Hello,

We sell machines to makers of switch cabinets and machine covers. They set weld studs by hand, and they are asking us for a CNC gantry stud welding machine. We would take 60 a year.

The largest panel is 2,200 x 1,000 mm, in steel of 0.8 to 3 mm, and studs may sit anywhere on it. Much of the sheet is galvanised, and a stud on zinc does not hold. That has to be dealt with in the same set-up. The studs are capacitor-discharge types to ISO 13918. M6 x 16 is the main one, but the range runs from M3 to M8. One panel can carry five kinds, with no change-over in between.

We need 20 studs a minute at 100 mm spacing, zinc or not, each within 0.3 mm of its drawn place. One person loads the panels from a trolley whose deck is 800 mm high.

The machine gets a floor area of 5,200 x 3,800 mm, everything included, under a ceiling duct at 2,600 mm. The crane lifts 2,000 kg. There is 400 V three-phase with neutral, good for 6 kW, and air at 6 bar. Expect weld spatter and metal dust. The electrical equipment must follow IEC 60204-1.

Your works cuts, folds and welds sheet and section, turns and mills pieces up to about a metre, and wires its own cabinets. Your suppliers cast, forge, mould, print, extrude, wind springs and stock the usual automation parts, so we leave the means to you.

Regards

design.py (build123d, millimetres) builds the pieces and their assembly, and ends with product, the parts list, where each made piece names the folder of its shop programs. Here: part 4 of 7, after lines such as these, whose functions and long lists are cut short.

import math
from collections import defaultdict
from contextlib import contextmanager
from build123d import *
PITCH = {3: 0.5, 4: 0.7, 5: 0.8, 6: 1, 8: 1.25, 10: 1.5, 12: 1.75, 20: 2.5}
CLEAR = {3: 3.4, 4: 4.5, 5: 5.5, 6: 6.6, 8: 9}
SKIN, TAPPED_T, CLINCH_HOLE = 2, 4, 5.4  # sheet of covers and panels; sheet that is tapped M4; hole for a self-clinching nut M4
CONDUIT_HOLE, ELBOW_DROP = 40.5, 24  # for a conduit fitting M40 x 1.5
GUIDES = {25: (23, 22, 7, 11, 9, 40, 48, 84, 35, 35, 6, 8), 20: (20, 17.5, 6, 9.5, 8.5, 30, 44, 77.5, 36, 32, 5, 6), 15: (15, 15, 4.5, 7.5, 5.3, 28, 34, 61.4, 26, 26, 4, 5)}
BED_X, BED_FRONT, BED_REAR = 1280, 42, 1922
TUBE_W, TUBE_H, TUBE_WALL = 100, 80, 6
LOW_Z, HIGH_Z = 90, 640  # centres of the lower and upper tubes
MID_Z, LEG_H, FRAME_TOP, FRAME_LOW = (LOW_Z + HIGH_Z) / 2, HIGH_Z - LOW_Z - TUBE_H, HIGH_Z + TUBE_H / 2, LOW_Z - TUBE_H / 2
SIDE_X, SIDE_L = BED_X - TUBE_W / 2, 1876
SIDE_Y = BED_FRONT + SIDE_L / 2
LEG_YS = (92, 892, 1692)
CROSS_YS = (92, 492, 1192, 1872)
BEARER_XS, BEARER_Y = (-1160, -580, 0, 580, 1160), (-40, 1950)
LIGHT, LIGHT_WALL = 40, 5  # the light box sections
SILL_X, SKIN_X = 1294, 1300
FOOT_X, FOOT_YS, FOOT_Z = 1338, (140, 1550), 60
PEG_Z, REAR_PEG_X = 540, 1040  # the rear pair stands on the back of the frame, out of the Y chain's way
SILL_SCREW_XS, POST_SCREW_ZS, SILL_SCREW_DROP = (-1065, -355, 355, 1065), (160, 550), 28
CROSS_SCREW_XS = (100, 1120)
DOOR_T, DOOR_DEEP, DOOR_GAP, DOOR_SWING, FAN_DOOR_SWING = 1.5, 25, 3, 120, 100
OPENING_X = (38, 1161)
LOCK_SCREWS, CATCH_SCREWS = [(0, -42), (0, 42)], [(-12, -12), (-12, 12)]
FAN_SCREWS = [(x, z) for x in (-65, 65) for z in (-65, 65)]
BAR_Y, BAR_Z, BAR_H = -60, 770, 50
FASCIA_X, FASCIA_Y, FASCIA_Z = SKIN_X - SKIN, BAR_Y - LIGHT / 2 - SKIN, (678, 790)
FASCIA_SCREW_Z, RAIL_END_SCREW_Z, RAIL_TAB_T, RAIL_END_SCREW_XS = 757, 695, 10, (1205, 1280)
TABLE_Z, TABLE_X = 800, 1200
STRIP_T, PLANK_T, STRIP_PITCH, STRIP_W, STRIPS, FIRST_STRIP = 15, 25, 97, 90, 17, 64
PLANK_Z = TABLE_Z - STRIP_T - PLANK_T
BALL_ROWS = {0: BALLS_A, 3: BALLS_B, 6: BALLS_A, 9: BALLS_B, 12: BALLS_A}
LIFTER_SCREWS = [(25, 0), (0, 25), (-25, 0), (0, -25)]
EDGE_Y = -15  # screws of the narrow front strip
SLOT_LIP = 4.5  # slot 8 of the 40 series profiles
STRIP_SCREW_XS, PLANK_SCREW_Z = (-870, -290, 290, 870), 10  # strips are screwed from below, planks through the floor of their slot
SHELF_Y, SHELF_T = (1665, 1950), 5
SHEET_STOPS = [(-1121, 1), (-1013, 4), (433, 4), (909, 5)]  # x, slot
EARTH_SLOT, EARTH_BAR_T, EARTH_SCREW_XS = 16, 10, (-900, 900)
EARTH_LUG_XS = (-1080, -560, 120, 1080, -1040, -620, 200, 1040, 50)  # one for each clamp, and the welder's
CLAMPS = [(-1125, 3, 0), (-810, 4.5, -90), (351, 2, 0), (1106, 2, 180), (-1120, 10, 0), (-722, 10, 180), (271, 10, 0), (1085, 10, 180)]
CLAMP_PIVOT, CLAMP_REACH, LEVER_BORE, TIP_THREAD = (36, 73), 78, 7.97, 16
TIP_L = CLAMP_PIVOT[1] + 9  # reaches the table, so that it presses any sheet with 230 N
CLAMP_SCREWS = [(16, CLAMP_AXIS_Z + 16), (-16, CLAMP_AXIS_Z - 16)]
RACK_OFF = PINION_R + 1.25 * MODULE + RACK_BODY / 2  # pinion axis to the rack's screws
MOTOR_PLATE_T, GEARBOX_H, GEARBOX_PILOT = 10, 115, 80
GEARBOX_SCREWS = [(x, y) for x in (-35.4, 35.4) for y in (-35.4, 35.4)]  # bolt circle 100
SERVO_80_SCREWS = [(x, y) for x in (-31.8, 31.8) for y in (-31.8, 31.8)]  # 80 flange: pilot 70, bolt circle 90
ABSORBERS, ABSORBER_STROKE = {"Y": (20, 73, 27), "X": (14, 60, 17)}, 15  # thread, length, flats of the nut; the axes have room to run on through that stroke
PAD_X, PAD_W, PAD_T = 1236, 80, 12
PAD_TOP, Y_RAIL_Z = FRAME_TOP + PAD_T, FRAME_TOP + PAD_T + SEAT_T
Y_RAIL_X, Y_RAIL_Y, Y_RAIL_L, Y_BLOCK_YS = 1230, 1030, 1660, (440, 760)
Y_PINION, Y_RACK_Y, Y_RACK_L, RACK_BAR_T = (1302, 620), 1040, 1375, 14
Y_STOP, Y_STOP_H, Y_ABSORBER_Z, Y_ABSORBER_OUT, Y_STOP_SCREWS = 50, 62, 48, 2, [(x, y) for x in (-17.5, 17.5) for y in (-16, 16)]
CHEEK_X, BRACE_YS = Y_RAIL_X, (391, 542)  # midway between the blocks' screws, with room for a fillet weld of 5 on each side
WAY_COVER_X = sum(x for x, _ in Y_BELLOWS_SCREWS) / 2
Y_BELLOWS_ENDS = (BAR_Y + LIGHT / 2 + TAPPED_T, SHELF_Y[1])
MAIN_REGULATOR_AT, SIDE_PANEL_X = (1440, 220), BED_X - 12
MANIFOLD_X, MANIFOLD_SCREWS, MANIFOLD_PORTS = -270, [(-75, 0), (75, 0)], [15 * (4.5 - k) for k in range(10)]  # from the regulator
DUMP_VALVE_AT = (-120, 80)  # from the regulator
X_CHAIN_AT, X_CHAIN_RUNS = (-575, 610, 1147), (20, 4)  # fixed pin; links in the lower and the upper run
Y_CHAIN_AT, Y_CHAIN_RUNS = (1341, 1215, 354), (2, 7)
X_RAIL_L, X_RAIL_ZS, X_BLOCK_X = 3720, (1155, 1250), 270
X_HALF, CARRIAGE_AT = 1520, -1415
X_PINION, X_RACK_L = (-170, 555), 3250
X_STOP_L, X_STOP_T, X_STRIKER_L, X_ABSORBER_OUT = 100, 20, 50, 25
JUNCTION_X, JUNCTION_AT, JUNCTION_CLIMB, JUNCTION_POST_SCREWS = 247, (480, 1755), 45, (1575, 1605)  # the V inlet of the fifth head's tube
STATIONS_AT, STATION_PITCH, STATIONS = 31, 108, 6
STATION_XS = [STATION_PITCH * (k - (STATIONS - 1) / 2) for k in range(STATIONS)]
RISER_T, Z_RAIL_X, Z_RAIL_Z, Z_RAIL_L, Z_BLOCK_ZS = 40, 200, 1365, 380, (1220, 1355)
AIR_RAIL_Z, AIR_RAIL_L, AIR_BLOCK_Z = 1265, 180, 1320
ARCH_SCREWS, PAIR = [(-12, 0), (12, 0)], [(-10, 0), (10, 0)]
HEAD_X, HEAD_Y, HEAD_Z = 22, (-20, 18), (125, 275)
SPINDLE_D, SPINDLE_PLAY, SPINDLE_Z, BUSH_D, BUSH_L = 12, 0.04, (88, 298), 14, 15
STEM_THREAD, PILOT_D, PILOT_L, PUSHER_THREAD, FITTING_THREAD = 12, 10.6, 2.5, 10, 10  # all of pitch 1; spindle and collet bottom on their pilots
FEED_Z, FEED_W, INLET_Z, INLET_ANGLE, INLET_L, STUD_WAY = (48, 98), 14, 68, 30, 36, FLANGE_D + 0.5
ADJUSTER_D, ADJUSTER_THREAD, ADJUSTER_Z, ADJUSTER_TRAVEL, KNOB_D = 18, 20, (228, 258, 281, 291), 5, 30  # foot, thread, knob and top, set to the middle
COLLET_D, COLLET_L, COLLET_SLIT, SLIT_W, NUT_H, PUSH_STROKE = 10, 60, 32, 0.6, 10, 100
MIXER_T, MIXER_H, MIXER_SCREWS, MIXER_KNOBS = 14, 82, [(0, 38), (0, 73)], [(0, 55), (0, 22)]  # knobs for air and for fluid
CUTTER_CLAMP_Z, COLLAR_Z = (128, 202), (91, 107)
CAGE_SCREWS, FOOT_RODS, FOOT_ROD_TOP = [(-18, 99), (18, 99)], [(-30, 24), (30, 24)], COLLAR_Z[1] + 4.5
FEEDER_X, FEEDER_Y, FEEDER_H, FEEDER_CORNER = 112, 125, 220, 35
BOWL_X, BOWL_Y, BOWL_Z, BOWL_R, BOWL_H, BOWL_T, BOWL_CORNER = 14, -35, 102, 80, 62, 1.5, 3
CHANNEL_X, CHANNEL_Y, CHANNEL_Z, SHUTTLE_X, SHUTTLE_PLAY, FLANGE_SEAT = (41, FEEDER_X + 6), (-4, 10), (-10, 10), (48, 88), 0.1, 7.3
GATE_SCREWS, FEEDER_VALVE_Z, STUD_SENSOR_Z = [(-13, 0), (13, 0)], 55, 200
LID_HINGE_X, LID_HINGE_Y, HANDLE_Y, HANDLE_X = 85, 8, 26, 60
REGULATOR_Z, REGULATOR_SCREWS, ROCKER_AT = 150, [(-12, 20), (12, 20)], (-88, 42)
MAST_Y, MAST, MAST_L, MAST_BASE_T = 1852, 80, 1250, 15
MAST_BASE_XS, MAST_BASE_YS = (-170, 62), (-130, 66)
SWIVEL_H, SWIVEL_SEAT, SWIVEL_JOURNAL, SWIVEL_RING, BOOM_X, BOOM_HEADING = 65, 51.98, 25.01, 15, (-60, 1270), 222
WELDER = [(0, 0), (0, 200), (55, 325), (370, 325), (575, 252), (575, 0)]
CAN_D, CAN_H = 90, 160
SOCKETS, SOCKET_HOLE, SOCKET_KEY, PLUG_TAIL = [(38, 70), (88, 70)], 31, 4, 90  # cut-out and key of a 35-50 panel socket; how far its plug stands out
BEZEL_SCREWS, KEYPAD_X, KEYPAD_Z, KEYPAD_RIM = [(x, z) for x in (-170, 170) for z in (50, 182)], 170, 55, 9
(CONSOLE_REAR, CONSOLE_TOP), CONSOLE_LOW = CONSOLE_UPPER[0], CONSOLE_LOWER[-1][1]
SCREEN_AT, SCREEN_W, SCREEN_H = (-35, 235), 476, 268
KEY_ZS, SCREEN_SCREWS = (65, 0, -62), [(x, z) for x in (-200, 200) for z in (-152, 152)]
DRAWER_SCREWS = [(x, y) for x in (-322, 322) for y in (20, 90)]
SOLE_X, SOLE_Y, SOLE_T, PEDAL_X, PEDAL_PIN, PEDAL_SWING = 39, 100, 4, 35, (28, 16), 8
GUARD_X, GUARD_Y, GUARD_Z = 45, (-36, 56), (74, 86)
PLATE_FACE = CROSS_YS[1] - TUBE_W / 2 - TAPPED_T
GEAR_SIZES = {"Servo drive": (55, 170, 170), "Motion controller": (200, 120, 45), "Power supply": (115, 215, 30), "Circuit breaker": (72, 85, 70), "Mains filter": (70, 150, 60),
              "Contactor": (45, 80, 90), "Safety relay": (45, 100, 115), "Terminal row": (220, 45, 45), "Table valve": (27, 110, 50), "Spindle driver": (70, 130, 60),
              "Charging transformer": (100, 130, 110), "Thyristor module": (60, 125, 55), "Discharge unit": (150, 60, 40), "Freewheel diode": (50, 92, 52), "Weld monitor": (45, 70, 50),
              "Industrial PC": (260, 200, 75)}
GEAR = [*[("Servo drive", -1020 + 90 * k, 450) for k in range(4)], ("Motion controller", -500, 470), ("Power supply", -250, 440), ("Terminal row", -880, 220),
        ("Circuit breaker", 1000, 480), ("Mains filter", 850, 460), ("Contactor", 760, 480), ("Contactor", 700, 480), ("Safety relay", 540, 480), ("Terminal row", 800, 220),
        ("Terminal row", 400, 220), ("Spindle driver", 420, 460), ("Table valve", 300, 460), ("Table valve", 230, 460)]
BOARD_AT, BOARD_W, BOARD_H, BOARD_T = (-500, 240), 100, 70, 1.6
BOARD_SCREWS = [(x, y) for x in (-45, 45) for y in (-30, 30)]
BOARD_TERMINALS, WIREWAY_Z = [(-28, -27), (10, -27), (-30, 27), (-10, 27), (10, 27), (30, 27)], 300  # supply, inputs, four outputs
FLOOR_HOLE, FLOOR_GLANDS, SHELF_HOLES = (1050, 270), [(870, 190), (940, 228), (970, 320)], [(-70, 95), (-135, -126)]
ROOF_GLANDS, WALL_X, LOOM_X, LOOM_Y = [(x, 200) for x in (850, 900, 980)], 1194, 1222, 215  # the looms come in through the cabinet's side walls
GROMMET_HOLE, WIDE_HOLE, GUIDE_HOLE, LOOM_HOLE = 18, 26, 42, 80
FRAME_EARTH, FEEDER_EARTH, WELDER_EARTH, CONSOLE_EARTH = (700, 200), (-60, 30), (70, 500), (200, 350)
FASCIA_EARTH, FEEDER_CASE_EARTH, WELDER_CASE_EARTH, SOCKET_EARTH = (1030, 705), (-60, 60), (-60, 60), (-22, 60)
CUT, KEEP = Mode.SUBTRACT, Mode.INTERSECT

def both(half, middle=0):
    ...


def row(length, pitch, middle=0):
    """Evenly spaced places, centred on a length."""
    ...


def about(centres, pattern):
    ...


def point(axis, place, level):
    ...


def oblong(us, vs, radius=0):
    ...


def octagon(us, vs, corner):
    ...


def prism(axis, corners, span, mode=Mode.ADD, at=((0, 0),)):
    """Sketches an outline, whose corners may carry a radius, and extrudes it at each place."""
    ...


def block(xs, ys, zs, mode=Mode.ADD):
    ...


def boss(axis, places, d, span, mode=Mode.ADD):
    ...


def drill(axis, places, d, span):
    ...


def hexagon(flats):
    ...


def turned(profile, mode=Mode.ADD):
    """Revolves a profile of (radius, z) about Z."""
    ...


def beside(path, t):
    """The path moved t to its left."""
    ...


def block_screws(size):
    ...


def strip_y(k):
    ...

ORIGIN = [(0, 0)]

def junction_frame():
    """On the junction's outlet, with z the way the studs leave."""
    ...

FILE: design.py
def make_rocker_switch():
    with BuildPart() as switch:
        block(both(16), (-2, 0), both(13))
        block(both(13.9), (0, 20), both(10.9))
        prism("Z", [(-11, -2), (-11, -7), (0, -4), (11, -4), (11, -2)], both(9))
        for side in (-1, 1):
            prism("Z", [(side * 13.9, SKIN), (side * 14.5, SKIN), (side * 13.9, 9)], both(3))
            block((side * 11.8, side * 13), (0, 16), both(11), CUT)
    return switch.part


# ---------------------------------------------------------------- electrical units and cabinet fittings

def gear(name):
    """A cased unit with a lug and a row of terminals at each end."""
    wide, high, deep = GEAR_SIZES[name]
    with BuildPart() as unit:
        block(both(wide / 2), both(high / 2 + 13), (0, 2))
        block(both(wide / 2), both(high / 2), (2, deep - 8))
        block(both(wide / 2), both(high / 2 - 12), (deep - 8, deep))
        drill("Z", [(x, y) for x in row(wide, 14) for y in both(high / 2 - 6)], 5.5, (deep - 13, deep))
        drill("Z", [(0, y) for y in both(high / 2 + 7)], CLEAR[4], (0, 2))
    return unit.part


def panel_fitting(profile):
    """What stands on a panel's face, on a barrel of M22 x 1.5."""
    with BuildPart() as fitting:
        turned([(0, -14), (11, -14), (11, 0), *profile])
    return fitting.part

def grommet(hole):
    r, squeeze = hole / 2, 0.5 if hole == LOOM_HOLE else 0.25
    with BuildPart() as sleeve:
        turned([(r - 2, -9), (r - 0.5, -9), (r + squeeze + 0.35, -7.2), (r + squeeze, -7.2), (r + squeeze, 0), (r + 3, 0), (r + 2, 2), (r - 2, 2)])
    return sleeve.part


def make_cable_gland():
    with BuildPart() as gland:
        add(panel_fitting([(13, 0), (13, 22), (10, 27), (0, 27)]))
        for zs in ((0, 5), (11, 21)):
            prism("Z", hexagon(27), zs)
        drill("Z", ORIGIN, 14, (-14, 27))
    return gland.part


def conduit_fitting(bore):
    """A flange on a barrel of M40 x 1.5."""
    with BuildPart() as fitting:
        turned([(bore / 2, -12), (20, -12), (20, 0), (24, 0), (24, 3), (bore / 2, 3)])
    return fitting.part


def make_conduit_gland():
    with BuildPart() as gland:
        add(conduit_fitting(32))
        prism("Z", hexagon(46), (3, 12))
        boss("Z", ORIGIN, 43, (12, 36))
        drill("Z", ORIGIN, 32, (0, 36))
    return gland.part


def make_conduit_elbow():
    with BuildPart() as elbow:
        add(conduit_fitting(30))
        block(both(21), both(21), (3, 45))
        boss("X", [(0, ELBOW_DROP)], 41, (21, 55))
        drill("Z", ORIGIN, 30, (0, ELBOW_DROP))
        drill("X", [(0, ELBOW_DROP)], 32, (-17, 55))
    return elbow.part


def make_contact_block():
    with BuildPart() as contacts:
        boss("Z", ORIGIN, 29, (-14, 0))
        block(both(15), both(18), (-42, -14))
        drill("Z", ORIGIN, 22, (-13, 0))
    return contacts.part


def make_stop_guard():
    with BuildPart() as guard:
        add(panel_fitting([(35, 0), (38, 36), (35, 36), (32, 4), (14, 4), (14, 16), (10.1, 16), (10.1, 2), (0, 2)]))
        block(both(40), both(14), (14, 36), CUT)
    return guard.part


def make_stop_collar():
    return panel_fitting([(30, 0), (30, 2), (14, 2), (14, 16), (10.1, 16), (10.1, 2), (0, 2)])


def make_stop_head():
    with BuildPart() as head:
        turned([(0, 7), (10, 7), (10, 22), (20, 24), (20, 33), (14, 38), (0, 39)])
    return head.part


def make_main_switch():
    with BuildPart() as switch:
        add(panel_fitting([(11, 6), (0, 6)]))
        prism("Z", oblong(both(32), both(32), 4), (0, 6))
        drill("Z", ORIGIN, 8.1, (-8, 6))
    return switch.part


def make_main_switch_knob():
    with BuildPart() as knob:
        turned([(0, -8), (4, -8), (4, 6.1), (29, 6.1), (29, 22), (25, 22), (25, 16), (0, 16)])
        prism("Z", oblong(both(27), both(6), 4), (16, 38))
    return knob.part


def make_terminal_shroud():
    """Closes the main switch's contacts in, and seals round its two cables"""
    with BuildPart() as shroud:
        prism("Z", oblong(both(25), both(20), 3), (-66, 0))
        block(both(23), both(18), (-64, 0), CUT)
        for side in (-1, 1):
            block((side * 15, side * 23), both(1), (-42, -14))
            prism("X", [(side * 18, -14), (side * 17.5, -14), (side * 18, -11)][::-side], both(6))  # clips over the contacts
        drill("Z", PAIR, 14, (-66, -64))
    return shroud.part


def make_aerials():
    with BuildPart() as radio:
        add(panel_fitting([(11, 5), (0, 5)]))
        prism("Z", oblong(both(36), both(28), 8), (0, 24))
        boss("X", [(10, 14)], 11, both(56))
        boss("Z", [(-49, 10), (49, 10)], 10, (14, 200))
    return radio.part


def make_filter_fan():
    with BuildPart() as fan:
        prism("Y", oblong(both(75), both(75), 6), (-9, 0))
        prism("Y", octagon(both(61), both(61), 12), (0, 45))
        drill("Y", ORIGIN, 114, (6, 45))
        boss("Y", ORIGIN, 45, (6, 40))
        with Locations(*[Rot(0, a, 0) * Location((37, 24, 0), (35, 0, 0)) for a in range(0, 360, 72)]):
            Box(34, 26, 1.5)
        prism("X", [(-9, -4), (-3, 5), (-9, 4)], both(60), CUT, [(0, z) for z in row(130, 12.5)])
        drill("Y", FAN_SCREWS, 4, (-7, 0))
    return fan.part


def make_door_lock():
    with BuildPart() as lock:
        prism("Y", oblong(both(15), both(54), 3), (-7, 0))
        prism("Y", oblong(both(10), (-34, 34), 2), (-7, -5), CUT)
        boss("Y", ORIGIN, 22, (0, 28))
        drill("Y", ORIGIN, 10.1, (-7, 28))
        drill("Y", LOCK_SCREWS, 4, (-6, 0))
    return lock.part


def make_door_catch():
    with BuildPart() as catch:
        block(both(6, CATCH_SCREWS[0][0]), (DOOR_T - DOOR_DEEP, 0), both(22))
        drill("Y", CATCH_SCREWS, 4, (-10, 0))
    return catch.part


def make_lock_handle():
    with BuildPart() as handle:
        prism("Y", oblong(both(8), (-30, 32), 3), (-11, -7.1))
    return handle.part


def make_lock_cam():
    back = DOOR_DEEP + 3.5
    with BuildPart() as cam:
        boss("Y", ORIGIN, 10, (-7.1, back))
        prism("Y", oblong((-9, 42), both(9), 5), (back, back + 3))
    return cam.part


def make_document_frame():
    with BuildPart() as frame:
        block(both(218), (-2, 0), both(156))
        block(both(207), (-2, 0), both(145), CUT)
    return frame.part


def make_document_pocket():
    with BuildPart() as pocket:
        block(both(207), (-1, 0), both(145))
    return pocket.part


def make_capacitor():
    with BuildPart() as can:
        turned([(0, -12), (4, -12), (4, 0), (CAN_D / 2, 0), (CAN_D / 2, CAN_H - 6), (0, CAN_H - 6)])
        boss("Z", [(-16, 0), (16, 0)], 14, (CAN_H - 6, CAN_H))
        drill("Z", [(-16, 0), (16, 0)], 5, (CAN_H - 10, CAN_H))
    return can.part


def make_weld_socket():
    """The front insulator, with its keyed shoulder, round the brass contact."""
    r = SOCKET_HOLE / 2 - 0.2
    with BuildPart() as socket:
        turned([(0, -19), (11, -19), (11, -SKIN), (r, -SKIN), (r, 0), (22, 0), (20, 16), (6.5, 16), (6.5, -8), (0, -8)])
        block(both(SOCKET_KEY / 2), (r - 1, r + 2), (-SKIN, 0))
    return socket.part


def make_weld_plug():
    with BuildPart() as plug:
        turned([(0, -6), (6.5, -6), (6.5, 16), (14, 16), (14, 62), (9.5, PLUG_TAIL), (7, PLUG_TAIL), (7, 70), (0, 70)])
    return plug.part


def make_welder_panel():
    with BuildPart() as panel:
        block(both(KEYPAD_X), (-2, 0), both(KEYPAD_Z))
        prism("Y", oblong(both(6), both(3)), (-3, -2), at=[(x, z) for x in (-10, 155) for z in (-34, -14, 6, 26)])  # signal lamps
    return panel.part


def make_welder_display():
    with BuildPart() as display:
        block(both(22), (-1, 0), both(11))
    return display.part


def make_welder_key():
    with BuildPart() as key:
        boss("Y", ORIGIN, 15, (-1.5, 0))
    return key.part


def make_control_socket():
    with BuildPart() as socket:
        turned([(0, -14), (11, -14), (11, 0), (14, 0), (14, 3), (11, 3), (11, 14), (8, 14), (8, 4), (0, 4)])
    return socket.part


def make_monitor():
    with BuildPart() as monitor:
        block(both(SCREEN_W / 2 - 0.5), (0.5, SKIN), both(SCREEN_H / 2 - 1))
        block(both(SCREEN_W / 2 + 8), (SKIN, 35), both(SCREEN_H / 2 + 8))
        block(both(220), (SKIN + 6, SKIN + 8), both(160))
        drill("Y", SCREEN_SCREWS, CLEAR[4], (0, 12))
    return monitor.part


def make_drawer_housing():
    with BuildPart() as housing:
        block(both(314), (-11, 225), (0, 56))
        block(both(330), (5, 105), (0, 6))
        block(both(310.2), (-11, 223), (7, 54), CUT)
        drill("Z", DRAWER_SCREWS, 4, (0, 6))
    return housing.part


def make_keyboard_drawer():
    with BuildPart() as drawer:
        block(both(310), (-15, 223), (7.1, 40))
        block(both(306), (-10, 219), (10, 40), CUT)
        block(both(220), (20, 160), (10, 30))
        prism("Y", oblong(both(326), (5, 58), 4), (-27, -15))
        prism("Y", oblong(both(312), (18, 40), 4), (-27, -19), CUT)
    return drawer.part


def make_mouse_mat():
    with BuildPart() as mat:
        prism("Z", oblong(both(95), both(112), 6), (0, 2))
    return mat.part


def make_pendant():
    with BuildPart() as pendant:
        prism("Z", [(-30, -85, 14), (30, -85, 14), (38, 85, 25), (-38, 85, 25)], (0, 34))
        chamfer(pendant.edges().group_by(Axis.Z)[-1], 4)
        boss("Z", [(-14, -22), (14, -22)], 16, (34, 46))
    return pendant.part


def make_castor_fork():
    with BuildPart() as fork:
        prism("X", [(-16, 0), (16, 0), (26, -45, 5), (16, -54, 5), (6, -45), (-16, -14)], both(14))
        block(both(10.5), both(40), (-60, -16), CUT)
        boss("Z", ORIGIN, 38, (-12, 0))
        boss("Z", ORIGIN, 10, (0, 15))
        boss("X", [(16, 25 - CONSOLE_LOW)], 6, both(14))
    return fork.part


def make_foot_switch():
    """The sole, and on it the contact housing with its stepped lid."""
    with BuildPart() as switch:
        prism("Z", oblong(both(SOLE_X), both(SOLE_Y), 4), (0, SOLE_T))
        prism("X", [(20, SOLE_T), (72, SOLE_T), (72, 58), (GUARD_Y[1], GUARD_Z[0]), (18, GUARD_Z[0]), (18, 58), (2, 58), (2, 52), (8, 52), (8, 47), (0, 47), (0, 36), (20, 36)], both(PEDAL_X))
        for side in (-1, 1):
            block((side * (PEDAL_X - 4), side * PEDAL_X), (20, 38), (SOLE_T, 30), CUT)
        boss("X", [PEDAL_PIN], 6, both(PEDAL_X + 1))
        boss("Y", [(0, 40)], 18, (72, 88))
        drill("Y", [(0, 40)], 10, (72, 88))
    return switch.part


def make_foot_guard():
    low, top = GUARD_Z
    roof = [(GUARD_X, low), (GUARD_X - 14, top - 2), (0, top), (14 - GUARD_X, top - 2), (-GUARD_X, low)]
    with BuildPart() as guard:
        prism("Y", roof, GUARD_Y)
        prism("Y", beside(roof, 2.5), (GUARD_Y[0], 18), CUT)
    return guard.part


def make_foot_pedal():
    y, z = PEDAL_PIN
    with BuildPart() as pedal:
        prism("X", [(y + 7, z - 7, 5), (y + 7, z + 7, 5), (-96, 35), (-96, 27)], both(PEDAL_X))
        block(both(PEDAL_X - 3.8), (16, y + 7), (0, 35), CUT)
        prism("Z", [(-PEDAL_X, y + 7), (-PEDAL_X, -86), (-16, -86), (-10, -96), (10, -96), (16, -86), (PEDAL_X, -86), (PEDAL_X, y + 7)], (0, 36), KEEP)
        drill("X", [PEDAL_PIN], 6.1, both(PEDAL_X))
    return pedal.part


# ---------------------------------------------------------------- list of pieces

PIECES = {}
LIGHT_GREY, DARK_GREY, WHITE, YELLOW = "#ccd3d8 paint", "#585962 paint", "#eeeef2 paint", "#f2bd10 paint"
S235, DC01, ALUMINIUM, EXTRUSION, PHENOLIC = "mild steel S235", "steel DC01", "aluminium 6061-T6", "aluminium 6063-T6", "phenolic laminate"


def made(material, finish, names, **more):
    for name in names.split(", "):
        PIECES[name] = {"folder": name.lower().replace(" ", "_"), "material": material, "finish": finish, **more}


def bought(sold_as, *parts):
    """The parts of one unit: name, material, finish, grams and threads."""
    for name, material, finish, grams, *threads in parts:
        PIECES[name] = {"bought": sold_as, "material": material, "finish": finish, "grams": grams, **({"threads": sum(threads, [])} if threads else {})}


def tapped(d, span, places=ORIGIN, axis="Z", pitch=None, male=False):
    return [{"male": male, "d": d, "pitch": pitch or PITCH[d], "from": point(axis, p, span[0]), "to": point(axis, p, span[1])} for p in places]


def stud(d, span, pitch=None, axis="Z"):
    return tapped(d, span, ORIGIN, axis, pitch, True)


made(S235, LIGHT_GREY, "Right side tube, Left side tube, Cross tube, Panel tube, Leg, Sill, Door post, Bearer, Front bar, Rail end tab, Foot plate, Foot gusset, Lifting peg, Tray block, Door keeper, Door stile")
made(S235, LIGHT_GREY, "Console floor, Console batten, Console sill, Screen batten, Welder floor, Keypad frame")
made(S235, "bright steel", "Rail pad, Rack bar")
made(S235, WHITE, "Shelf, Shelf doubler, Cable post")
made(S235, DARK_GREY, "Right shoe, Left shoe, Cheek, Brace, Beam seat, Bellows plate, Rear way cover, Hood strap, Fascia lip")
made(S235, YELLOW, "Clamp base, Clamp fork")
made(S235, "black paint", "Stand leg, Stand side, Stand rail, Chain bar, Chain arm, Junction post")
made(S235, "blackened steel", "Clamp lever", threads=tapped(6, (9, -7), [(CLAMP_REACH, 0)]))
made(DC01, LIGHT_GREY, "Front skin, Rear panel, Side panel, Cabinet floor, Drip shield, Plain door, Fan and lock door, Fan door, Lock door, Left hung side door")
made(DC01, LIGHT_GREY, "Console side, Console desk, Console front, Console back, Console door, Key plate, Welder case")
made(DC01, DARK_GREY, "Fascia, Rail end plate, Y chain tray, Tray hood, Tray nose, X chain tray, Side cover front, Side cover back, Side cover wrap")
made(DC01, DARK_GREY, "Side cover lid, Right cap rim, Left cap rim, Right cap face, Left cap face, Hood, Hood rim, Hood side, Bottle holder, Holder floor, Welder side, Socket plate")
made(DC01, WHITE, "Feeder base, Feeder side, Feeder case, Feeder lid")
made(DC01, YELLOW, "Clamp cover")
made("galvanised steel DX51D", "zinc steel", "Drive plate, Mains plate")
made("stainless steel 304", "stainless steel", "Chip cage, Tube guide, Hanger rod, Pressure foot, Feeder bowl, Bowl track, Sorting plate, Chute rail, Chute fence, Chute wiper")
made("stainless steel 303", "stainless steel", "Sheet stop, Pusher")
made("steel C45", "blackened steel", "Swivel pin")
made(ALUMINIUM, "aluminium", "X striker, Z stop, Motor plate, Chain post, Right beam end, Left beam end, Carriage plate, Saddle, Saddle gusset, Riser, Nut housing, Z plate")
made(ALUMINIUM, "aluminium", "Bearing block, Motor stool, Cylinder bracket, Head plate, Cutter plate, Cage collar, Gate block, Swivel block, Rod post, Edge bar")
made(ALUMINIUM, "aluminium", "Bowl cone, Gate cover, Y switch spacer, X switch spacer")
made(ALUMINIUM, "aluminium", "Y stop", threads=tapped(ABSORBERS["Y"][0], both(Y_STOP / 2), [(0, Y_ABSORBER_Z)], "Y", 1.5))
made(ALUMINIUM, "aluminium", "X stop", threads=tapped(ABSORBERS["X"][0], (-X_STOP_L / 2, 39 - X_STOP_L / 2), [(-X_STOP_T / 2, 0)], "X", 1.5))
made(ALUMINIUM, "aluminium", "Cutter clamp", threads=tapped(5, (CUTTER_CLAMP_Z[0], CUTTER_CLAMP_Z[0] + 13), FOOT_RODS))
made(ALUMINIUM, "black anodised aluminium", "Head body", threads=tapped(ADJUSTER_THREAD, (HEAD_Z[1], ADJUSTER_Z[1] - ADJUSTER_TRAVEL), pitch=1))
made(ALUMINIUM, "black anodised aluminium", "Head nose, Tube junction")
made("free-cutting steel 11SMnPb30", "bright steel", "Armature")
made(ALUMINIUM, DARK_GREY, "Mast base")
made(ALUMINIUM, LIGHT_GREY, "Welder bezel")
made(EXTRUSION, "aluminium", "Nosing, Beam, Mast, Boom, Plain plank, Four ball plank, Three ball plank")
made(PHENOLIC, "#ee9422 plastic", "Plain strip, Four ball strip, Three ball strip, Edge strip")
made(PHENOLIC, "black plastic", "Insulator")
made("acetal (POM)", "white plastic", "Cable hanger")
made("acrylic", "#3c3470 plastic", "Feeder window")
made("PA12", "#3a3b42 plastic", "Head cover")
made("ABS V0", "black plastic", "Weld bar cover")
made("copper", "copper", "Earth bar, Busbar, Weld bar, Cable lug")
made("phosphor bronze", "phosphor bronze", "Collet", threads=stud(STEM_THREAD, (FEED_Z[0] - NUT_H, COLLET_L - PILOT_L), 1))
made("brass C360", "brass", "Shuttle", threads=tapped(4, (SHUTTLE_X[0], SHUTTLE_X[0] + 10.5), [(sum(CHANNEL_Y) / 2, 0)], "X"))
made("brass C360", "brass", "Clamp tip", threads=stud(6, (TIP_L - TIP_THREAD, TIP_L)))
made("brass C360", "brass", "Head spindle", threads=stud(STEM_THREAD, (SPINDLE_Z[0] + PILOT_L, FEED_Z[1] + 2), 1))
made("brass C360", "brass", "Spring adjuster", threads=stud(ADJUSTER_THREAD, ADJUSTER_Z[1:3], 1))
made("brass C360", "nickel", "Feed piece", threads=tapped(STEM_THREAD, (FEED_Z[1], SPINDLE_Z[0] + 2), pitch=1) + tapped(STEM_THREAD, (FEED_Z[0], COLLET_L - 2), pitch=1))
made("stainless steel 303", "stainless steel", "Collet nut", threads=tapped(STEM_THREAD, (FEED_Z[0], FEED_Z[0] - NUT_H), pitch=1))
made("spring steel", "bright steel", "Plunge spring")
made("spring steel", "blackened steel", "Foot spring")
made("FR4", "green plastic", "Output board")

for axis_name, size, length in (("Y", 25, Y_RAIL_L), ("X", 20, X_RAIL_L), ("Z", 20, Z_RAIL_L), ("Slide", 15, AIR_RAIL_L)):
    top, thread, deep = GUIDES[size][5], *GUIDES[size][10:]
    per_mm, runner = {25: (3.21, 510), 20: (2.21, 300), 15: (1.45, 180)}[size]
    bought(f"profile rail and carriage {size}, standard, {length} long", (f"{axis_name} rail", "bearing steel", "ground steel", round(per_mm * length)),
           (f"{axis_name} block", "bearing steel", "ground steel", runner, tapped(thread, (top, top - deep), block_screws(size))))
BARREL, PANEL_NUT = stud(22, (-14, 0), 1.5), tapped(22, (0, -13), pitch=1.5)
for name, length in (("Y rack", Y_RACK_L), ("X rack", X_RACK_L)):
    bought(f"straight rack, module 2, face 20, hardened and ground, {length} long", (name, "steel", "blackened steel", round(3.13 * length)))
bought("spur pinion, module 2, 25 teeth, hardened and ground, keyed bore 20", ("Pinion", "steel", "blackened steel", 320))
bought("planetary gearbox 80, 10:1, 5 arcmin, with clamp hub and long output shaft", ("Gearbox housing", "aluminium", "aluminium", 1700, tapped(6, (0, 10), GEARBOX_SCREWS), tapped(5, (GEARBOX_H, GEARBOX_H - 14), SERVO_80_SCREWS)),
       ("Gearbox output", "steel", "bright steel", 640, tapped(6, (-55.5, -38))), ("Gearbox input", "steel", "bright steel", 360))
bought("AC servo motor 230 V 750 W, 2.39 N m, 3000 rpm, absolute encoder", ("Servo case", "aluminium", "black paint", 1900), ("Servo rotor", "steel", "bright steel", 800))
bought("AC servo motor 230 V 400 W, 1.27 N m, 3000 rpm, absolute encoder, 24 V spring brake", ("Z servo case", "aluminium", "black paint", 1300), ("Z servo rotor", "steel", "bright steel", 450))
bought("ball screw and nut 16 x 5, thread 250 long", ("Ball screw", "bearing steel", "bright steel", 410), ("Ball nut", "bearing steel", "grey steel", 220))
bought("jaw coupling 30 x 35 with clamp hubs, bores 10 and 14", ("Coupling", "aluminium", "aluminium", 50))
bought("bearing lock nut M12 x 1", ("Lock nut", "steel", "blackened steel", 14, tapped(12, (0, 10), pitch=1)))
bought("angular contact ball bearing 7001 A, 12 x 28 x 8, matched back to back with preload", ("Screw bearing outer", "bearing steel", "ground steel", 13), ("Screw bearing inner", "bearing steel", "ground steel", 8))
bought("slim pneumatic cylinder, bore 20, stroke 100, 188 N at 6 bar, with reed switch 24 V on a band clamp", ("Slide cylinder", "aluminium", "aluminium", 110, stud(22, (0, -18), 1.5)),
       ("Slide rod", "stainless steel", "chrome", 75, stud(8, (-24, -44))), ("Reed switch", "PA6", "black plastic", 2))
bought("pneumatic pen cylinder, bore 16, stroke 100, rod M5, nose M10 x 1, 121 N at 6 bar", ("Pusher cylinder", "aluminium", "aluminium", 70, stud(10, (0, -8), 1)),
       ("Pusher rod", "stainless steel", "chrome", 45, stud(5, (-13, -28))))
bought("round air cylinder 10 x 20, magnetic piston, 47 N at 6 bar", ("Gate cylinder", "aluminium", "aluminium", 24, stud(12, (0, -12), 1.25)), ("Gate rod", "stainless steel", "chrome", 12, stud(4, (-16, -28))))
bought("compact air cylinder 32 x 20 with rod clevis, 415 N pull at 6 bar", ("Clamp cylinder", "aluminium", "aluminium", 340, tapped(5, (0, -12), CLAMP_SCREWS, "X")), ("Clamp rod", "steel", "chrome", 120))
bought("pop-up ball transfer unit, air cylinder 32 x 10", ("Lifter body", "aluminium", "aluminium", 300, tapped(4, (0, -13), LIFTER_SCREWS)), ("Lifter ball", "steel", "bright steel", 200))
bought("spindle motor 48 V 400 W, 52 mm, 12000 rpm, ER11 collet clamp", ("Cutter motor", "aluminium", "#d8322a paint", 800), ("Cutter rotor", "steel", "blackened steel", 550))
bought("carbide end mill 10 x 50, shank 6, two flutes, centre cutting", ("End mill", "steel", "grey steel", 18))
bought("shoulder screw 6 x 105, M5", ("Foot rod", "steel", "bright steel", 26, stud(5, (2, -2.5))))
bought("steel-backed PTFE plain bush 12 x 14 x 15", ("Spindle bush", "steel", "grey steel", 4.5))
bought("pot electromagnet 32 x 30 with through bore 13, 24 V 120 W for 2% of the time, 140 N at 1.5 mm", ("Lift magnet", "steel", "zinc steel", 135))
bought("parallel key DIN 6885 6 x 6 x 22", ("Shaft key", "steel", "bright steel", 6))
bought("large washer 6.4 x 26 x 3", ("Pinion washer", "steel", "zinc steel", 12))
bought("large washer 8.4 x 32 x 3", ("Large washer", "steel", "zinc steel", 17))
bought("T-slot nut for profile, slot 8, M6", ("Slot nut", "mild steel", "zinc steel", 14, tapped(6, (1.2, -6.4))))
bought("hexagon standoff M3 x 10, male and female", ("Standoff", "brass", "brass", 2, stud(3, (0, -TAPPED_T)), tapped(3, (10, 3))))
bought("press-in spring pivot for doors, pin 6, flanged sleeve 8 x 20", ("Pivot sleeve", "brass", "brass", 4), ("Pivot pin", "steel", "zinc steel", 3), ("Pivot spring", "spring steel", "bright steel", 0.5))
PIECES["Pivot spring"]["flexible"] = True
bought("crimp cable lug 25 mm2, M5, with sleeve", ("Earth lug", "copper", "#1f9a4c plastic", 25))
bought("crimp cable lug 25 to 35 mm2, M5, with black sleeve", ("Weld lug", "copper", "black plastic", 25))
bought("insulated terminal post 1000 V, brass stud and insert M8", ("Terminal post", "bakelite", "red plastic", 70, stud(8, (0, -12)), tapped(8, (40, 24))))
bought("rubber buffer 20 x 20, stud M6", ("Buffer", "rubber", "black rubber", 12, stud(6, (0, -10))))
for axis_name, joules, grams in (("Y", 59, 150), ("X", 30, 65)):
    thread, length, _ = ABSORBERS[axis_name]
    bought(f"hydraulic shock absorber M{thread} x 1.5, stroke {ABSORBER_STROKE}, {joules} J", (f"{axis_name} absorber", "steel", "blackened steel", grams, stud(thread, (0, -length), 1.5)))
    bought(f"thin lock nut M{thread} x 1.5", (f"{axis_name} absorber nut", "steel", "blackened steel", round(grams / 11), tapped(thread, (0, 6), pitch=1.5)))
bought("levelling foot M20 x 100, base 80", ("Foot pad", "cast iron", "black paint", 600), ("Foot stem", "steel", "zinc steel", 255, stud(20, (38, 130))))
bought("inductive proximity switch 24 V PNP, 18 x 18 x 36, senses 5 mm on all metals", ("Proximity switch", "PBT-GF30", "#e07818 plastic", 25))
for name, grams in (("Left bellows", 2000), ("Right bellows", 2000), ("Front way bellows", 380), ("Rear way bellows", 350)):
    bought(f"pleated {name.lower()}, coated fabric with stiffeners and end frames", (name, "fabric", "black fabric", grams))
bought("cable drag chain 42 x 44, pitch 75, R 140", ("Chain link", "PA6-GF30", "black plastic", 75), ("Chain anchor", "PA6-GF30", "black plastic", 80), ("Chain driver", "PA6-GF30", "black plastic", 75))
bought("cable drag chain 23 x 40, pitch 36, R 50", ("Head chain", "PA6-GF30", "black plastic", 16), ("Inner chain", "PA6-GF30", "black plastic", 16),
       ("Head chain end", "PA6-GF30", "black plastic", 20), ("Head chain driver", "PA6-GF30", "black plastic", 19))
bought("stud tube fitting 10, M10 x 1", ("Tube fitting", "brass", "nickel", 28, stud(10, (0, -7), 1)))
bought("mist sprayer: venturi block with check valve and two needle valves",
       ("Mixer", "aluminium", "black anodised aluminium", 55, tapped(6, (0, 8), [(-MIXER_T / 2, 0)]), tapped(5, (-MIXER_T, 5 - MIXER_T), MIXER_KNOBS, "X")), ("Flow valve", "brass", "brass", 8, stud(5, (0, -4))))
bought("jointed coolant hose 1/4 inch with nozzle, M6", ("Spray hose", "acetal (POM)", "#1c4f8c plastic", 14, stud(6, (0, 6))), ("Blow hose", "acetal (POM)", "#1c4f8c plastic", 13, stud(6, (0, 6))),
       ("Nozzle", "acetal (POM)", "#f07020 plastic", 2))
bought("push-in air fitting 6, M6", ("Air fitting", "brass", "nickel", 11, stud(6, (0, -6))))
bought("air manifold with ten push-in ports", ("Air manifold", "aluminium", "aluminium", 330, tapped(4, (0, 10), MANIFOLD_SCREWS, "Y")))
bought("lockable soft-start and quick-exhaust air valve 3/2, G1/4, monitored, coil 24 V 3 W", ("Dump valve", "aluminium", "aluminium", 480, tapped(4, (0, 10), PAIR, "Y")))
bought("crimp ring terminal M4 with toothed washer", ("Earth tag", "brass", "#b8c820 plastic", 2))
bought("wedge lock washer pair M8", ("Lock washer", "steel", "zinc steel", 1.5))
bought("wedge lock washer pair M6", ("Small lock washer", "steel", "zinc steel", 0.7))
bought("bottle for anti-spatter fluid, 1 litre", ("Spray bottle", "HDPE", "white plastic", 150))
bought("valve island, eleven 5/2 and three twin 3/2 solenoid valves, six pilot check valves, 24 V 17 W, with five switched outputs of 5 A", ("Valve island", "aluminium", "aluminium", 1700))
bought("air filter regulator G1/4 with gauge and coupling", ("Regulator", "aluminium", "aluminium", 190, tapped(4, (0, -7), REGULATOR_SCREWS, "Y")), ("Regulator knob", "ABS", "black plastic", 15),
       ("Regulator gauge", "ABS", "white plastic", 30), ("Air coupling", "acetal (POM)", "#1a9be0 plastic", 20))
bought("vibratory bowl drive 130, 230 V 40 W, with RS485 controller", ("Vibrator", "steel", "grey paint", 4200, tapped(8, (BOWL_Z - SKIN, 86))))
bought("twin solenoid air valve M5, 3/2 and 5/2, 24 V 2 W", ("Feeder valve", "aluminium", "aluminium", 120, tapped(4, (0, -10), GATE_SCREWS, "X")))
bought("inductive ring sensor 24 V PNP, bore 10.5", ("Stud sensor", "PA6", "#2060b0 plastic", 55, tapped(4, (0, -10), GATE_SCREWS, "X")))
bought("bow handle 120, M4", ("Handle", "steel", "chrome", 85, tapped(4, (0, 10), [(x, 0) for x in both(HANDLE_X)])))
bought("weld-on butt hinge 28 x 33", ("Case leaf", "mild steel", "bright steel", 7), ("Lid leaf", "mild steel", "bright steel", 7))
bought("lit rocker switch 230 V 6 A, snap-in 28 x 22", ("Rocker switch", "PA6", "#401416 plastic", 12))
for name, sold_as, finish, grams in (("Servo drive", "servo drive 230 V 750 W, 5.5 A, 17 A peak, with STO and dynamic brake", "black plastic", 1200), ("Motion controller", "networked motion controller 24 V 10 W, 32 inputs, analogue inputs and output", "grey paint", 700),
                                     ("Power supply", "enclosed power supply 24 V 350 W", "aluminium", 760), ("Circuit breaker", "circuit breaker 400 V 20 A, 4-pole", "white plastic", 450),
                                     ("Mains filter", "mains filter 400 V 20 A", "aluminium", 900), ("Contactor", "contactor 400 V 25 A, coil 24 V", "grey plastic", 450),
                                     ("Safety relay", "two-channel safety relay 24 V, three instant and two off-delayed contacts of 6 A", "yellow plastic", 350), ("Terminal row", "fuse terminal row 400 V 32 A, 15 poles with fuses of 2 to 20 A, N and PE bars", "grey plastic", 350),
                                     ("Table valve", "air valve 5/2 on a lugged base, G1/4, coil 24 V 3 W", "aluminium", 220), ("Charging transformer", "isolated capacitor charger 230 V 1500 W, regulated to 50 - 200 V by a set-point input, fused, with blower", "grey steel", 7500),
                                     ("Spindle driver", "brushless spindle driver 230 V to 48 V 500 W", "black paint", 600),
                                     ("Thyristor module", "thyristor module 600 V, 20 kA surge, with 24 V gate driver", "white plastic", 800),
                                     ("Freewheel diode", "diode module 600 V, 15 kA surge", "white plastic", 450),
                                     ("Weld monitor", "isolating voltage transducer 24 V, two channels to 250 V, with contact test", "grey plastic", 150),
                                     ("Discharge unit", "capacitor discharge unit: 25 ohm 3 kJ resistor, normally closed relay, coil 230 V", "aluminium", 600),
                                     ("Industrial PC", "fanless industrial PC 230 V 60 W", "black paint", 3200)):
    bought(sold_as, (name, "steel" if grams > 5000 else "ABS V0", finish, grams))
bought("22 mm panel controls, 24 V 3 A: emergency stop 2 NC, push buttons 1 NO", ("Stop guard", "PA6", "yellow plastic", 40, BARREL), ("Stop collar", "PA6", "yellow plastic", 20, BARREL), ("Stop head", "PA6", "red plastic", 14),
       ("Green button", "PA6", "#12a878 plastic", 14, BARREL), ("White button", "PA6", "white plastic", 14, BARREL), ("Contact block", "PA6", "grey plastic", 32, PANEL_NUT))
bought("rotary main switch 400 V 32 A, 3-pole, plate 64, with rear shroud IP54", ("Terminal shroud", "PA6 V0", "grey plastic", 28),
       ("Main switch", "PA6", "yellow plastic", 35, BARREL), ("Main switch knob", "PA6", "red plastic", 30), ("Main switch contacts", "PA6", "grey plastic", 60, PANEL_NUT))
bought("panel nut M22 x 1.5", ("Panel nut", "brass", "nickel", 12, tapped(22, (0, 6), pitch=1.5)))
bought("cable gland M22 x 1.5 with cord grip and inserts, 5 to 14", ("Cable gland", "PA6", "black plastic", 14, BARREL))
bought("push-in rubber grommet 18", ("Grommet", "rubber", "black rubber", 1.3))
bought("push-in rubber grommet 26", ("Wide grommet", "rubber", "black rubber", 2))
bought("push-in rubber grommet 42", ("Guide grommet", "rubber", "black rubber", 3.5))
bought("push-in rubber grommet 80, with a brush seal", ("Loom grommet", "rubber", "black rubber", 7))
bought("steel-filled epoxy casting resin, pack of 400 g", ("Y rail seat", "resin", "grey plastic", 390))
bought("steel-filled epoxy casting resin, pack of 1000 g", ("X rail seat", "resin", "grey plastic", 810))
for name, sold_as, grams in (("Conduit gland", "straight gland M40 x 1.5 that grips conduit 32", 40), ("Conduit elbow", "elbow gland M40 x 1.5 that grips conduit 32", 70), ("Blanking plug", "blanking plug M40 x 1.5", 20)):
    bought(sold_as, (name, "PA6", "black plastic", grams, stud(40, (-12, 0), 1.5)))
bought("gland lock nut M40 x 1.5", ("Conduit nut", "PA6", "black plastic", 7, tapped(40, (0, 7), pitch=1.5)))
bought("USB panel socket M22", ("USB socket", "PA6", "grey plastic", 12, BARREL))
bought("insulated welding panel socket 35-50 with keyed shoulder halves and twist-lock plug", ("Weld socket", "PA6-GF30 V0", "black plastic", 75, stud(22, (-19, -SKIN), 1.5), tapped(13, (16, -8), pitch=3)),
       ("Socket collar", "PA6-GF30 V0", "black plastic", 12), ("Weld plug", "rubber", "black rubber", 90, stud(13, (16, -6), 3)))
bought("LED signal tower 24 V 3 W, three colours", ("Lamp stem", "aluminium", "aluminium", 220, BARREL), ("Lamp lens", "PC", "white plastic", 130))
bought("safety radio receiver 24 V for the handwheel, two stop contacts that also open on a lost link", ("Aerials", "ABS", "black plastic", 120, BARREL))
bought("radio handwheel pendant with two-channel stop button and magnetic back", ("Pendant", "ABS", "black plastic", 280), ("Pendant dial", "aluminium", "aluminium", 80), ("Pendant stop", "ABS", "red plastic", 10))
bought("filter fan 150 with brass inserts M4, 24 V 5 W", ("Filter fan", "ABS V0", "#d6dbde plastic", 400, tapped(4, (0, -7), FAN_SCREWS, "Y")))
bought("flush cabinet cam lock 30 x 108", ("Door lock", "zinc", "chrome", 140, tapped(4, (0, -6), LOCK_SCREWS, "Y")), ("Lock handle", "zinc", "chrome", 25), ("Lock cam", "steel", "zinc steel", 40))
bought("magnet block for doors, 60 N", ("Door catch", "PA6", "black plastic", 30, tapped(4, (0, -10), CATCH_SCREWS, "Y")))
bought("self-adhesive document pocket A3", ("Document frame", "PVC", "#f5a01a plastic", 60), ("Document pocket", "PVC", "#dcdcee plastic", 120))
bought("pulse electrolytic capacitor 22000 uF 250 V, stud M8", ("Capacitor", "aluminium", "#20386c plastic", 1250, stud(8, (0, -12)), tapped(5, (CAN_H, CAN_H - 10), [(-16, 0), (16, 0)])))
bought("self-adhesive membrane keypad with display, 24 V 2 W", ("Welder panel", "PET", "black plastic", 100), ("Welder display", "PET", "#8a9094 plastic", 2), ("Welder key", "PET", "yellow plastic", 0.4))
bought("round panel socket, 4 poles, 24 V, M22", ("Control socket", "zinc", "nickel", 30, BARREL))
bought("insulated welding panel socket 35-50, red, with keyed shoulder", ("Gun socket", "PA6-GF30 V0", "#a01824 plastic", 75, stud(22, (-19, -SKIN), 1.5)))
bought("open-frame monitor 21.5 inch, 230 V 25 W", ("Monitor", "glass", "#3a3a3a plastic", 3800))
bought("keyboard drawer with slides and keyboard", ("Drawer housing", "steel", "black paint", 3000, tapped(4, (0, 6), DRAWER_SCREWS)), ("Keyboard drawer", "ABS", "#33343c plastic", 1700))
bought("self-adhesive mouse mat 190 x 224", ("Mouse mat", "rubber", "black rubber", 90))
bought("swivel castor 50 x 20 with brake, stem M10 x 15, 40 kg", ("Castor fork", "steel", "blackened steel", 130, stud(10, (0, 15))), ("Castor wheel", "PA6", "black plastic", 45))
bought("foot switch with guard, momentary, 24 V", ("Foot switch", "aluminium", LIGHT_GREY, 480), ("Foot guard", "aluminium", LIGHT_GREY, 110), ("Foot pedal", "aluminium", LIGHT_GREY, 130))
for name, sold_as in (("Foot nut", "ISO4032 M20"), ("Capacitor nut", "ISO4032 M8"), ("Anchor nut", "ISO4032 M5"), ("Small nut", "ISO4032 M4"), ("Clinch nut", "CLINCH M4"), ("Thin nut", "ISO4035 M8"),
                      ("Depth screw", "ISO4017 M5x20"), ("Pendant magnet", "MAGNET 40x2"), ("Lever pin", "ISO2338 8x70"), ("Clevis pin", "ISO2338 6x18"),
                      ("Swivel bearing inner", "BEARING 6205"), ("Swivel bearing outer", "BEARING 6205")):
    PIECES[name] = {"bought": sold_as}


# ---------------------------------------------------------------- placing, in the order of assembly

PLACES, BODIES = defaultdict(list), defaultdict(list, bed=[])
ORDER, JOINS, JOINTS, STOPS, COUPLES, LOOPS, DRIVES, SPRINGS, SLINGS, TOOLS, CABLES = [[]], [], [], [], [], [], [], [], [], [], []
UP, DOWN, LEFT, RIGHT, FRONT, REAR = (0, 0, 1), (0, 0, -1), (-1, 0, 0), (1, 0, 0), (0, -1, 0), (0, 1, 0)
HERE, TURNED, FLIPPED = Location(), Rot(0, 0, 180), Rot(0, 180, 0)
POINTING = {"+Z": HERE, "-Z": Rot(180, 0, 0), "+X": Rot(0, 90, 0), "-X": Rot(0, -90, 0), "+Y": Rot(-90, 0, 0), "-Y": Rot(90, 0, 0)}
STANDARDS = {"Cap screw": "ISO4762", "Button screw": "ISO7380", "Countersunk screw": "ISO10642", "Set screw": "ISO4026"}
CAP, BUTTON, SUNK, GRUB = STANDARDS
CARRIAGE, SLIDE = Pos(CARRIAGE_AT, 0, 0), Pos(CARRIAGE_AT + STATIONS_AT, 0, 0)
FOOT_SWITCH, MAIN_REGULATOR = Pos(-1505, -65, 0) * Rot(0, 0, 58), Pos(SIDE_PANEL_X + SKIN, *MAIN_REGULATOR_AT) * Rot(0, 0, 90)
JUNCTION = CARRIAGE * Pos(JUNCTION_X, 0, 0) * junction_frame()
X_CHAIN, Y_CHAIN = Pos(*X_CHAIN_AT) * TURNED, Pos(*Y_CHAIN_AT) * Rot(0, 0, 90)
HEAD_CHAINS = [*(("Head chain", x, f"slide {n}") for n, x in enumerate(STATION_XS, 1)), ("Inner chain", STATION_XS[-1], "Z slide")]
BOOM = Pos(0, MAST_Y, TABLE_Z + MAST_BASE_T + MAST_L + SWIVEL_H + 35) * Rot(0, 0, BOOM_HEADING)


def where(frame, *p):
    return [round(v, 4) for v in (frame * Pos(*p)).position] if p else [round(v, 4) for v in frame.position]


def heading(frame, way):
    return [round(v, 6) for v in (frame * Pos(*way)).position - frame.position]


def on(axis, place, level):
    return Pos(*point(axis, place, level)) * POINTING[axis]


FASCIA_STUD = on("+Y", FASCIA_EARTH, FASCIA_Y + SKIN)
FEEDER_CASE_STUD = on("-Y", FEEDER_CASE_EARTH, FEEDER_Y - SKIN) * Rot(0, 0, 90)
WELDER_CASE_STUD, SOCKET_STUD = on("-Y", WELDER_CASE_EARTH, WELDER[-1][0] - SKIN) * Rot(0, 0, 90), on("+Y", SOCKET_EARTH, 0) * Rot(0, 0, 90)


def lay(piece, body, *places):
    """New copies of a piece on a body; gives their names."""
    names = [f"{piece}-{len(PLACES[piece]) + k + 1}" for k in range(len(places))]
    PLACES[piece] += places
    BODIES[body] += names
    return names


def step(names, way=UP, travel=100, frame=HERE):
    """Copies that come from one way, or along a list of moves from their place outward."""
    ORDER[-1].append({"put": names, **({"path": [heading(frame, move) for move in way]} if isinstance(way[0], tuple) else {"from": heading(frame, way), "travel": travel})})
    return names


def put(piece, body, place=HERE, way=UP, travel=100, frame=HERE, **joined):
    """One copy in a step of its own, with its joins; gives its name."""
    name, = step(lay(piece, body, frame * place), way, travel, frame)
    JOINS.extend([name, other, kind] for kind, others in joined.items() for other in others)
    return name


def put_all(piece, body, places, way=UP, travel=100, frame=HERE):
    return step(lay(piece, body, *[frame * p for p in places]), way, travel, frame)


def fasten(kind, d, length, body, axis, places, level, frame=HERE, path=None):
    """Screws whose heads point along the axis and bear at that level; those that move or shake have thread locker, which is not listed"""
    piece = f"{kind} M{d}x{length}"
    PIECES[piece] = {"bought": f"{STANDARDS[kind]} M{d}x{length}"}
    return put_all(piece, body, [on(axis, p, level) for p in places], path or heading(POINTING[axis], UP), length + 2, frame)


def dowel(d, length, body, axis, places, level, holder, frame=HERE, way=1, travel=40):
    """Dowel pins, half pressed into the holder, whose face lies at that level and looks along the axis; way -1 drives them through from behind."""
    piece = f"Dowel {d}x{length}"
    PIECES[piece] = {"bought": f"ISO2338 {d}x{length}"}
    pins = put_all(piece, body, [on(axis, p, level) * Pos(0, 0, -length / 2) for p in places], heading(POINTING[axis], (0, 0, way)), travel, frame)
    JOINS.extend([pin, holder, "press"] for pin in pins)


@contextmanager
def group(name, way=UP, travel=300, frame=HERE):
    """What is built on the bench and then put in as one."""
    ORDER.append([])
    yield
    steps = ORDER.pop()
    ORDER[-1].append({"group": name, "steps": steps})
    step(["@" + name], way, travel, frame)


def joint(name, kind, parent, body, frame, way=UP, span=None, **more):
    JOINTS.append({"name": name, "type": kind, "on": parent, "moves": body, "at": where(frame), "axis": heading(frame, way), **({"range": list(span)} if span else {}), **more})


def drive(name, by, rated, peak, speed, **more):
    DRIVES.append({"joint": name, "by": by, "rated": rated, "peak": peak, "speed": speed, **more})


def stop(name, at, *between):
    STOPS.append({"joint": name, "at": at, "between": list(between)})


def sided(side):
    return HERE if side > 0 else TURNED

def weld_frame():
    low, high, legs = {}, {}, {}
    for side in (-1, 1):
        low[side] = put("Right side tube" if side > 0 else "Left side tube", "bed", Pos(side * SIDE_X, SIDE_Y, LOW_Z))
    kinds = [("Cross tube", HERE)] * 3 + [("Panel tube", TURNED)]
    under = [put(piece, "bed", Pos(0, y, LOW_Z) * turn, weld=low.values()) for y, (piece, turn) in zip(CROSS_YS, kinds)]
    props = [put("Leg", "bed", Pos(0, y, MID_Z), weld=[tube]) for y, tube in zip(CROSS_YS, under)]
    for side in (-1, 1):
        legs[side] = [put("Leg", "bed", Pos(side * SIDE_X, y, MID_Z), weld=[low[side]]) for y in LEG_YS]
        high[side] = put("Left side tube" if side > 0 else "Right side tube", "bed", Pos(side * SIDE_X, SIDE_Y, HIGH_Z) * FLIPPED, weld=legs[side])
    over = [put(piece, "bed", Pos(0, y, HIGH_Z) * turn, weld=[*high.values(), prop]) for y, (piece, turn), prop in zip(CROSS_YS, kinds, props)]
    for x in (*CROSS_SCREW_XS, *(-x for x in CROSS_SCREW_XS)):
        put("Door post", "bed", Pos(x, CROSS_YS[1] - (TUBE_W - LIGHT) / 2, MID_Z), FRONT, weld=[under[1], over[1]])
    roofs = [put("Drip shield", "bed", Pos(0, 0, FRAME_TOP - SKIN / 2) * turn, weld=over[:2]) for turn in (FLIPPED, HERE)]
    sill_y = SKIN + LIGHT / 2
    sills = [put("Sill", "bed", Pos(0, sill_y, z) * turn, FRONT, weld=[tube]) for z, turn, tube in ((LOW_Z, HERE, under[0]), (HIGH_Z, FLIPPED, over[0]))]
    for x in (LIGHT / 2 - SILL_X, 0, SILL_X - LIGHT / 2):
        put("Door post", "bed", Pos(x, sill_y, MID_Z), FRONT, weld=sills)
    bearers = [put("Bearer", "bed", Pos(x, sum(BEARER_Y) / 2, FRAME_TOP + TUBE_H / 2), weld=[*over, roofs[x > 0]]) for x in BEARER_XS]
    bar = put("Front bar", "bed", Pos(0, BAR_Y, BAR_Z), FRONT, weld=bearers)
    put("Side panel", "bed", Pos(SIDE_PANEL_X, 0, 0), RIGHT, weld=legs[1][1:])
    for leg, y in zip(legs[1][1:], LEG_YS[1:]):
        put("Tray block", "bed", Pos(BED_X, y, 0), RIGHT, weld=[leg])
    for side, k, y in ((1, 1, -1), (-1, 0, 1), (-1, 1, 1)):
        put("Door keeper", "bed", Pos(side * (BED_X - DOOR_DEEP), LEG_YS[k] + y * (TUBE_W / 2 + 15), MID_Z) * Rot(0, 0, 90 * side), (side, 0, 0), weld=[legs[side][k]])
    for side in (-1, 1):
        out, over_turn = (side, 0, 0), HERE if side > 0 else FLIPPED
        put("Door stile", "bed", Pos(side * sum(OPENING_X) / 2, DOOR_DEEP, MID_Z), FRONT, weld=sills)
        put("Cabinet floor", "bed", Pos(0, 0, FRAME_LOW - SKIN / 2) * over_turn, DOWN, 40, weld=under[:2])
        pad = put("Rail pad", "bed", Pos(side * PAD_X, 0, PAD_TOP - PAD_T / 2) * over_turn, weld=[high[side]])
        put("Rack bar", "bed", Pos(side * (Y_PINION[0] - RACK_OFF), Y_RACK_Y, PAD_TOP), weld=[pad])
        put("Bellows plate", "bed", Pos(side * CHEEK_X, Y_BELLOWS_ENDS[0] - TAPPED_T / 2, 0) * sided(side), weld=[bar])
        put("Rail end tab", "bed", Pos(side * sum(RAIL_END_SCREW_XS) / 2, BAR_Y - LIGHT / 2, 0), FRONT, weld=[bar])
        put("Rear way cover", "bed", Pos(side * WAY_COVER_X, Y_BELLOWS_ENDS[1], 0), weld=[pad])
        put("Lifting peg", "bed", Pos(side * BED_X, LEG_YS[0], PEG_Z) * Rot(0, 90 * side, 0), out, weld=[legs[side][0]])
        put("Lifting peg", "bed", on("+Y", (side * REAR_PEG_X, HIGH_Z), BED_REAR), REAR, weld=[over[-1]])
        for y in FOOT_YS:
            plate = put("Foot plate", "bed", Pos(side * FOOT_X, y, FOOT_Z) * sided(side), out, weld=[low[side]])
            for v in both(56, y):
                put("Foot gusset", "bed", Pos(side * BED_X, v, FOOT_Z + 12) * sided(side), out, weld=[plate, low[side]])
    with group("shelf"):
        shelf = put("Shelf", "bed", weld=bearers)
        for x in MAST_BASE_XS:
            put("Shelf doubler", "bed", Pos(x, MAST_Y, TABLE_Z - SHELF_T), DOWN, weld=[shelf])
    for n, place in enumerate([Pos(x, y, 0) for x in both(FOOT_X) for y in FOOT_YS], 1):
        with group(f"foot {n}", DOWN, 80):
            step(lay("Foot pad", "bed", place) + lay("Foot stem", "bed", place))
            put("Foot nut", "bed", place * Pos(0, 0, FOOT_Z - 18))


def clinch(sheet, axis, places, level, frame=HERE, body="bed"):
    """Self-clinching nuts on the far side of thin sheet."""
    JOINS.extend([name, sheet, "press"] for name in put_all("Clinch nut", body, [on(axis, p, level) for p in places], heading(POINTING[axis], UP), 10, frame))


def fit_earth(frame, sheet=SKIN, way=UP):
    """An earth stud of its own, on a spot that is masked from the coating."""
    fasten(BUTTON, 4, sheet + 6, "bed", "-Z", ORIGIN, -sheet, frame)
    put("Earth tag", "bed", HERE, way, 10, frame)
    put("Small nut", "bed", Pos(0, 0, 1), way, 10, frame)


def fit_gear(name, frame):
    put(name, "bed", frame=frame, travel=40)
    fasten(CAP, 4, 6, "bed", "+Z", [(0, y) for y in both(GEAR_SIZES[name][1] / 2 + 7)], 2, frame)


def fit_board(frame):
    put_all("Standoff", "bed", [Pos(*p) for p in BOARD_SCREWS], UP, 20, frame)
    put("Output board", "bed", Pos(0, 0, 10), UP, 30, frame)
    fasten(CAP, 3, 6, "bed", "+Z", BOARD_SCREWS, 10 + BOARD_T, frame)


def fit_control(frame, front, behind="Contact block", way=UP, back=DOWN):
    """A fitting in a 22 mm hole, and what draws it tight from behind."""
    names = []
    for piece in front.split(", "):
        body, kind, span = {"Stop head": (f"stop button {len(PLACES['Stop head']) + 1}", "slide", (0, 5)), "Main switch knob": ("main switch", "hinge", (0, 90))}.get(piece, ("bed", None, None))
        names += lay(piece, body, frame)
        if kind:
            joint(body, kind, "bed", body, frame, DOWN, span)
    step(names, way, 20, frame)
    put(behind, "bed", Pos(0, 0, -SKIN - 6 * (behind == "Panel nut")), back, 16, frame)


def fit_conduit(frame, piece, back=DOWN):
    put(piece, "bed", HERE, UP, 20, frame)
    put("Conduit nut", "bed", on("-Z", (0, 0), -SKIN), back, 16, frame)


def fit_cabinet():
    for side, piece in ((-1, "Drive plate"), (1, "Mains plate")):
        fit_conduit(Pos(side * FLOOR_HOLE[0], FLOOR_HOLE[1], FRAME_LOW - SKIN) * FLIPPED, "Conduit elbow" if side < 0 else "Blanking plug", [(0, 0, -120), (0, -450, 0)])
        for x, y in FLOOR_GLANDS:
            fit_control(Pos(side * x, y, FRAME_LOW), "Cable gland", "Panel nut", [(0, 0, 120), (0, -450, 0)])
        for x, y in ROOF_GLANDS:
            fit_control(Pos(side * x, y, FRAME_TOP), "Cable gland", "Panel nut", back=[(0, 0, -120), (0, -450, 0)])
        fit_earth(Pos(side * FRAME_EARTH[0], FRAME_EARTH[1], FRAME_LOW), way=[(0, 0, 120), (0, -450, 0)])
        stile = Pos(side * sum(OPENING_X) / 2, DOOR_DEEP, MID_Z)
        put("Door catch", "bed", stile, FRONT)
        fasten(BUTTON, 4, 12, "bed", "+Y", CATCH_SCREWS, 3, stile, [(0, 170, 0), (side * 800, 0, 0)])
        with group(piece.lower(), (side, 0, 0), 1400):  # fitted, wired and tested on the bench
            plate = put(piece, "bed", Pos(0, PLATE_FACE, 0))
            put("Loom grommet", "bed", on("+X" if side > 0 else "-X", (LOOM_Y, WIREWAY_Z), side * WALL_X), (side, 0, 0), 20, press=[plate])
            for name, x, z in GEAR:
                if x * side > 0:
                    fit_gear(name, on("-Y", (x, z), PLATE_FACE))
            if side < 0:
                fit_board(on("-Y", BOARD_AT, PLATE_FACE))
        fasten(BUTTON, 5, 10, "bed", "-Y", [(side * x, z) for x in CROSS_SCREW_XS for z in POST_SCREW_ZS], PLATE_FACE)
    fit_regulator(MAIN_REGULATOR)
    put("Grommet", "bed", on("-Y", (-120, 0), 0), FRONT, 20, MAIN_REGULATOR, press=["Side panel-1"])
    for piece, (x, z), screws in (("Air manifold", (MANIFOLD_X, 0), MANIFOLD_SCREWS), ("Dump valve", DUMP_VALVE_AT, PAIR)):
        put(piece, "bed", Pos(x, SKIN, z), [(0, 250, 0), (-470 - x, 0, 0), (0, 0, 700)], frame=MAIN_REGULATOR)
        fasten(BUTTON, 4, 10, "bed", "-Y", about([(x, z)], screws), 0, MAIN_REGULATOR)


def slot_y(k):
    return strip_y(k - 0.5)


def clamp_frames():
    return [Pos(x, strip_y(k), TABLE_Z) * Rot(0, 0, turn) for x, k, turn in CLAMPS]


def fit_table():
    for k in reversed(range(STRIPS)):  # each strip laps the plank behind it
        xs, frame = BALL_ROWS.get(k, []), Pos(0, strip_y(k), PLANK_Z)
        kind = {0: "Plain", 3: "Three ball", 4: "Four ball"}[len(xs)]
        with group(f"table row {k}"):
            put(f"{kind} plank", "bed", frame)
            put(f"{kind} strip", "bed", frame * Pos(0, 0, PLANK_T))
            for x in xs:
                name, place = f"ball {len(PLACES['Lifter body']) + 1}", frame * Pos(x, 0, 0)
                drive(name, step(lay("Lifter body", "bed", place) + lay("Lifter ball", name, place), DOWN), 480, 480, 50)
                joint(name, "slide", "bed", name, place, UP, (0, 10))
            if xs:
                fasten(SUNK, 4, 50, "bed", "+Z", about([(x, 0) for x in xs], LIFTER_SCREWS), PLANK_T + STRIP_T, frame)
            else:
                fasten(CAP, 4, 35, "bed", "-Z", [(x, 0) for x in STRIP_SCREW_XS], 0, frame)
    fasten(CAP, 3, 16, "bed", "+Z", [(x, slot_y(k)) for k in range(STRIPS) for x in BEARER_XS[1:4]], PLANK_Z + PLANK_SCREW_Z, path=[(0, 0, 60)])
    nuts = [where(f, 0, y, 0)[:2] for f in clamp_frames() for y in both(STRIP_PITCH / 2)] + [(x, slot_y(k)) for x, k in SHEET_STOPS] + [(x, slot_y(EARTH_SLOT)) for x in EARTH_SCREW_XS]
    for x, y in sorted(map(tuple, nuts)):
        put("Slot nut", "bed", Pos(x, y, PLANK_Z + PLANK_T - SLOT_LIP), RIGHT, TABLE_X + 15 - x)
    put("Edge bar", "bed", Pos(0, EDGE_Y, PLANK_Z))
    put("Edge strip", "bed", Pos(0, EDGE_Y, TABLE_Z - STRIP_T))
    fasten(SUNK, 6, 50, "bed", "+Z", [(x, strip_y(k)) for k in range(STRIPS) for x in BEARER_XS[::4]] + [(x, EDGE_Y) for x in BEARER_XS], TABLE_Z)
    put("Earth bar", "bed", Pos(0, slot_y(EARTH_SLOT), TABLE_Z))
    fasten(CAP, 6, 35, "bed", "+Z", [(x, slot_y(EARTH_SLOT)) for x in EARTH_SCREW_XS], TABLE_Z + EARTH_BAR_T)
    put_all("Earth lug", "bed", [Pos(x, slot_y(EARTH_SLOT), TABLE_Z + EARTH_BAR_T) * Rot(0, 0, 90 if n < len(CLAMPS) else -90) for n, x in enumerate(EARTH_LUG_XS)])
    fasten(CAP, 5, 10, "bed", "+Z", [(x, slot_y(EARTH_SLOT)) for x in EARTH_LUG_XS], TABLE_Z + EARTH_BAR_T + 2)
    put_all("Sheet stop", "bed", [Pos(x, slot_y(k), TABLE_Z) for x, k in SHEET_STOPS])
    fasten(CAP, 6, 40, "bed", "+Z", [(x, slot_y(k)) for x, k in SHEET_STOPS], TABLE_Z + 15)
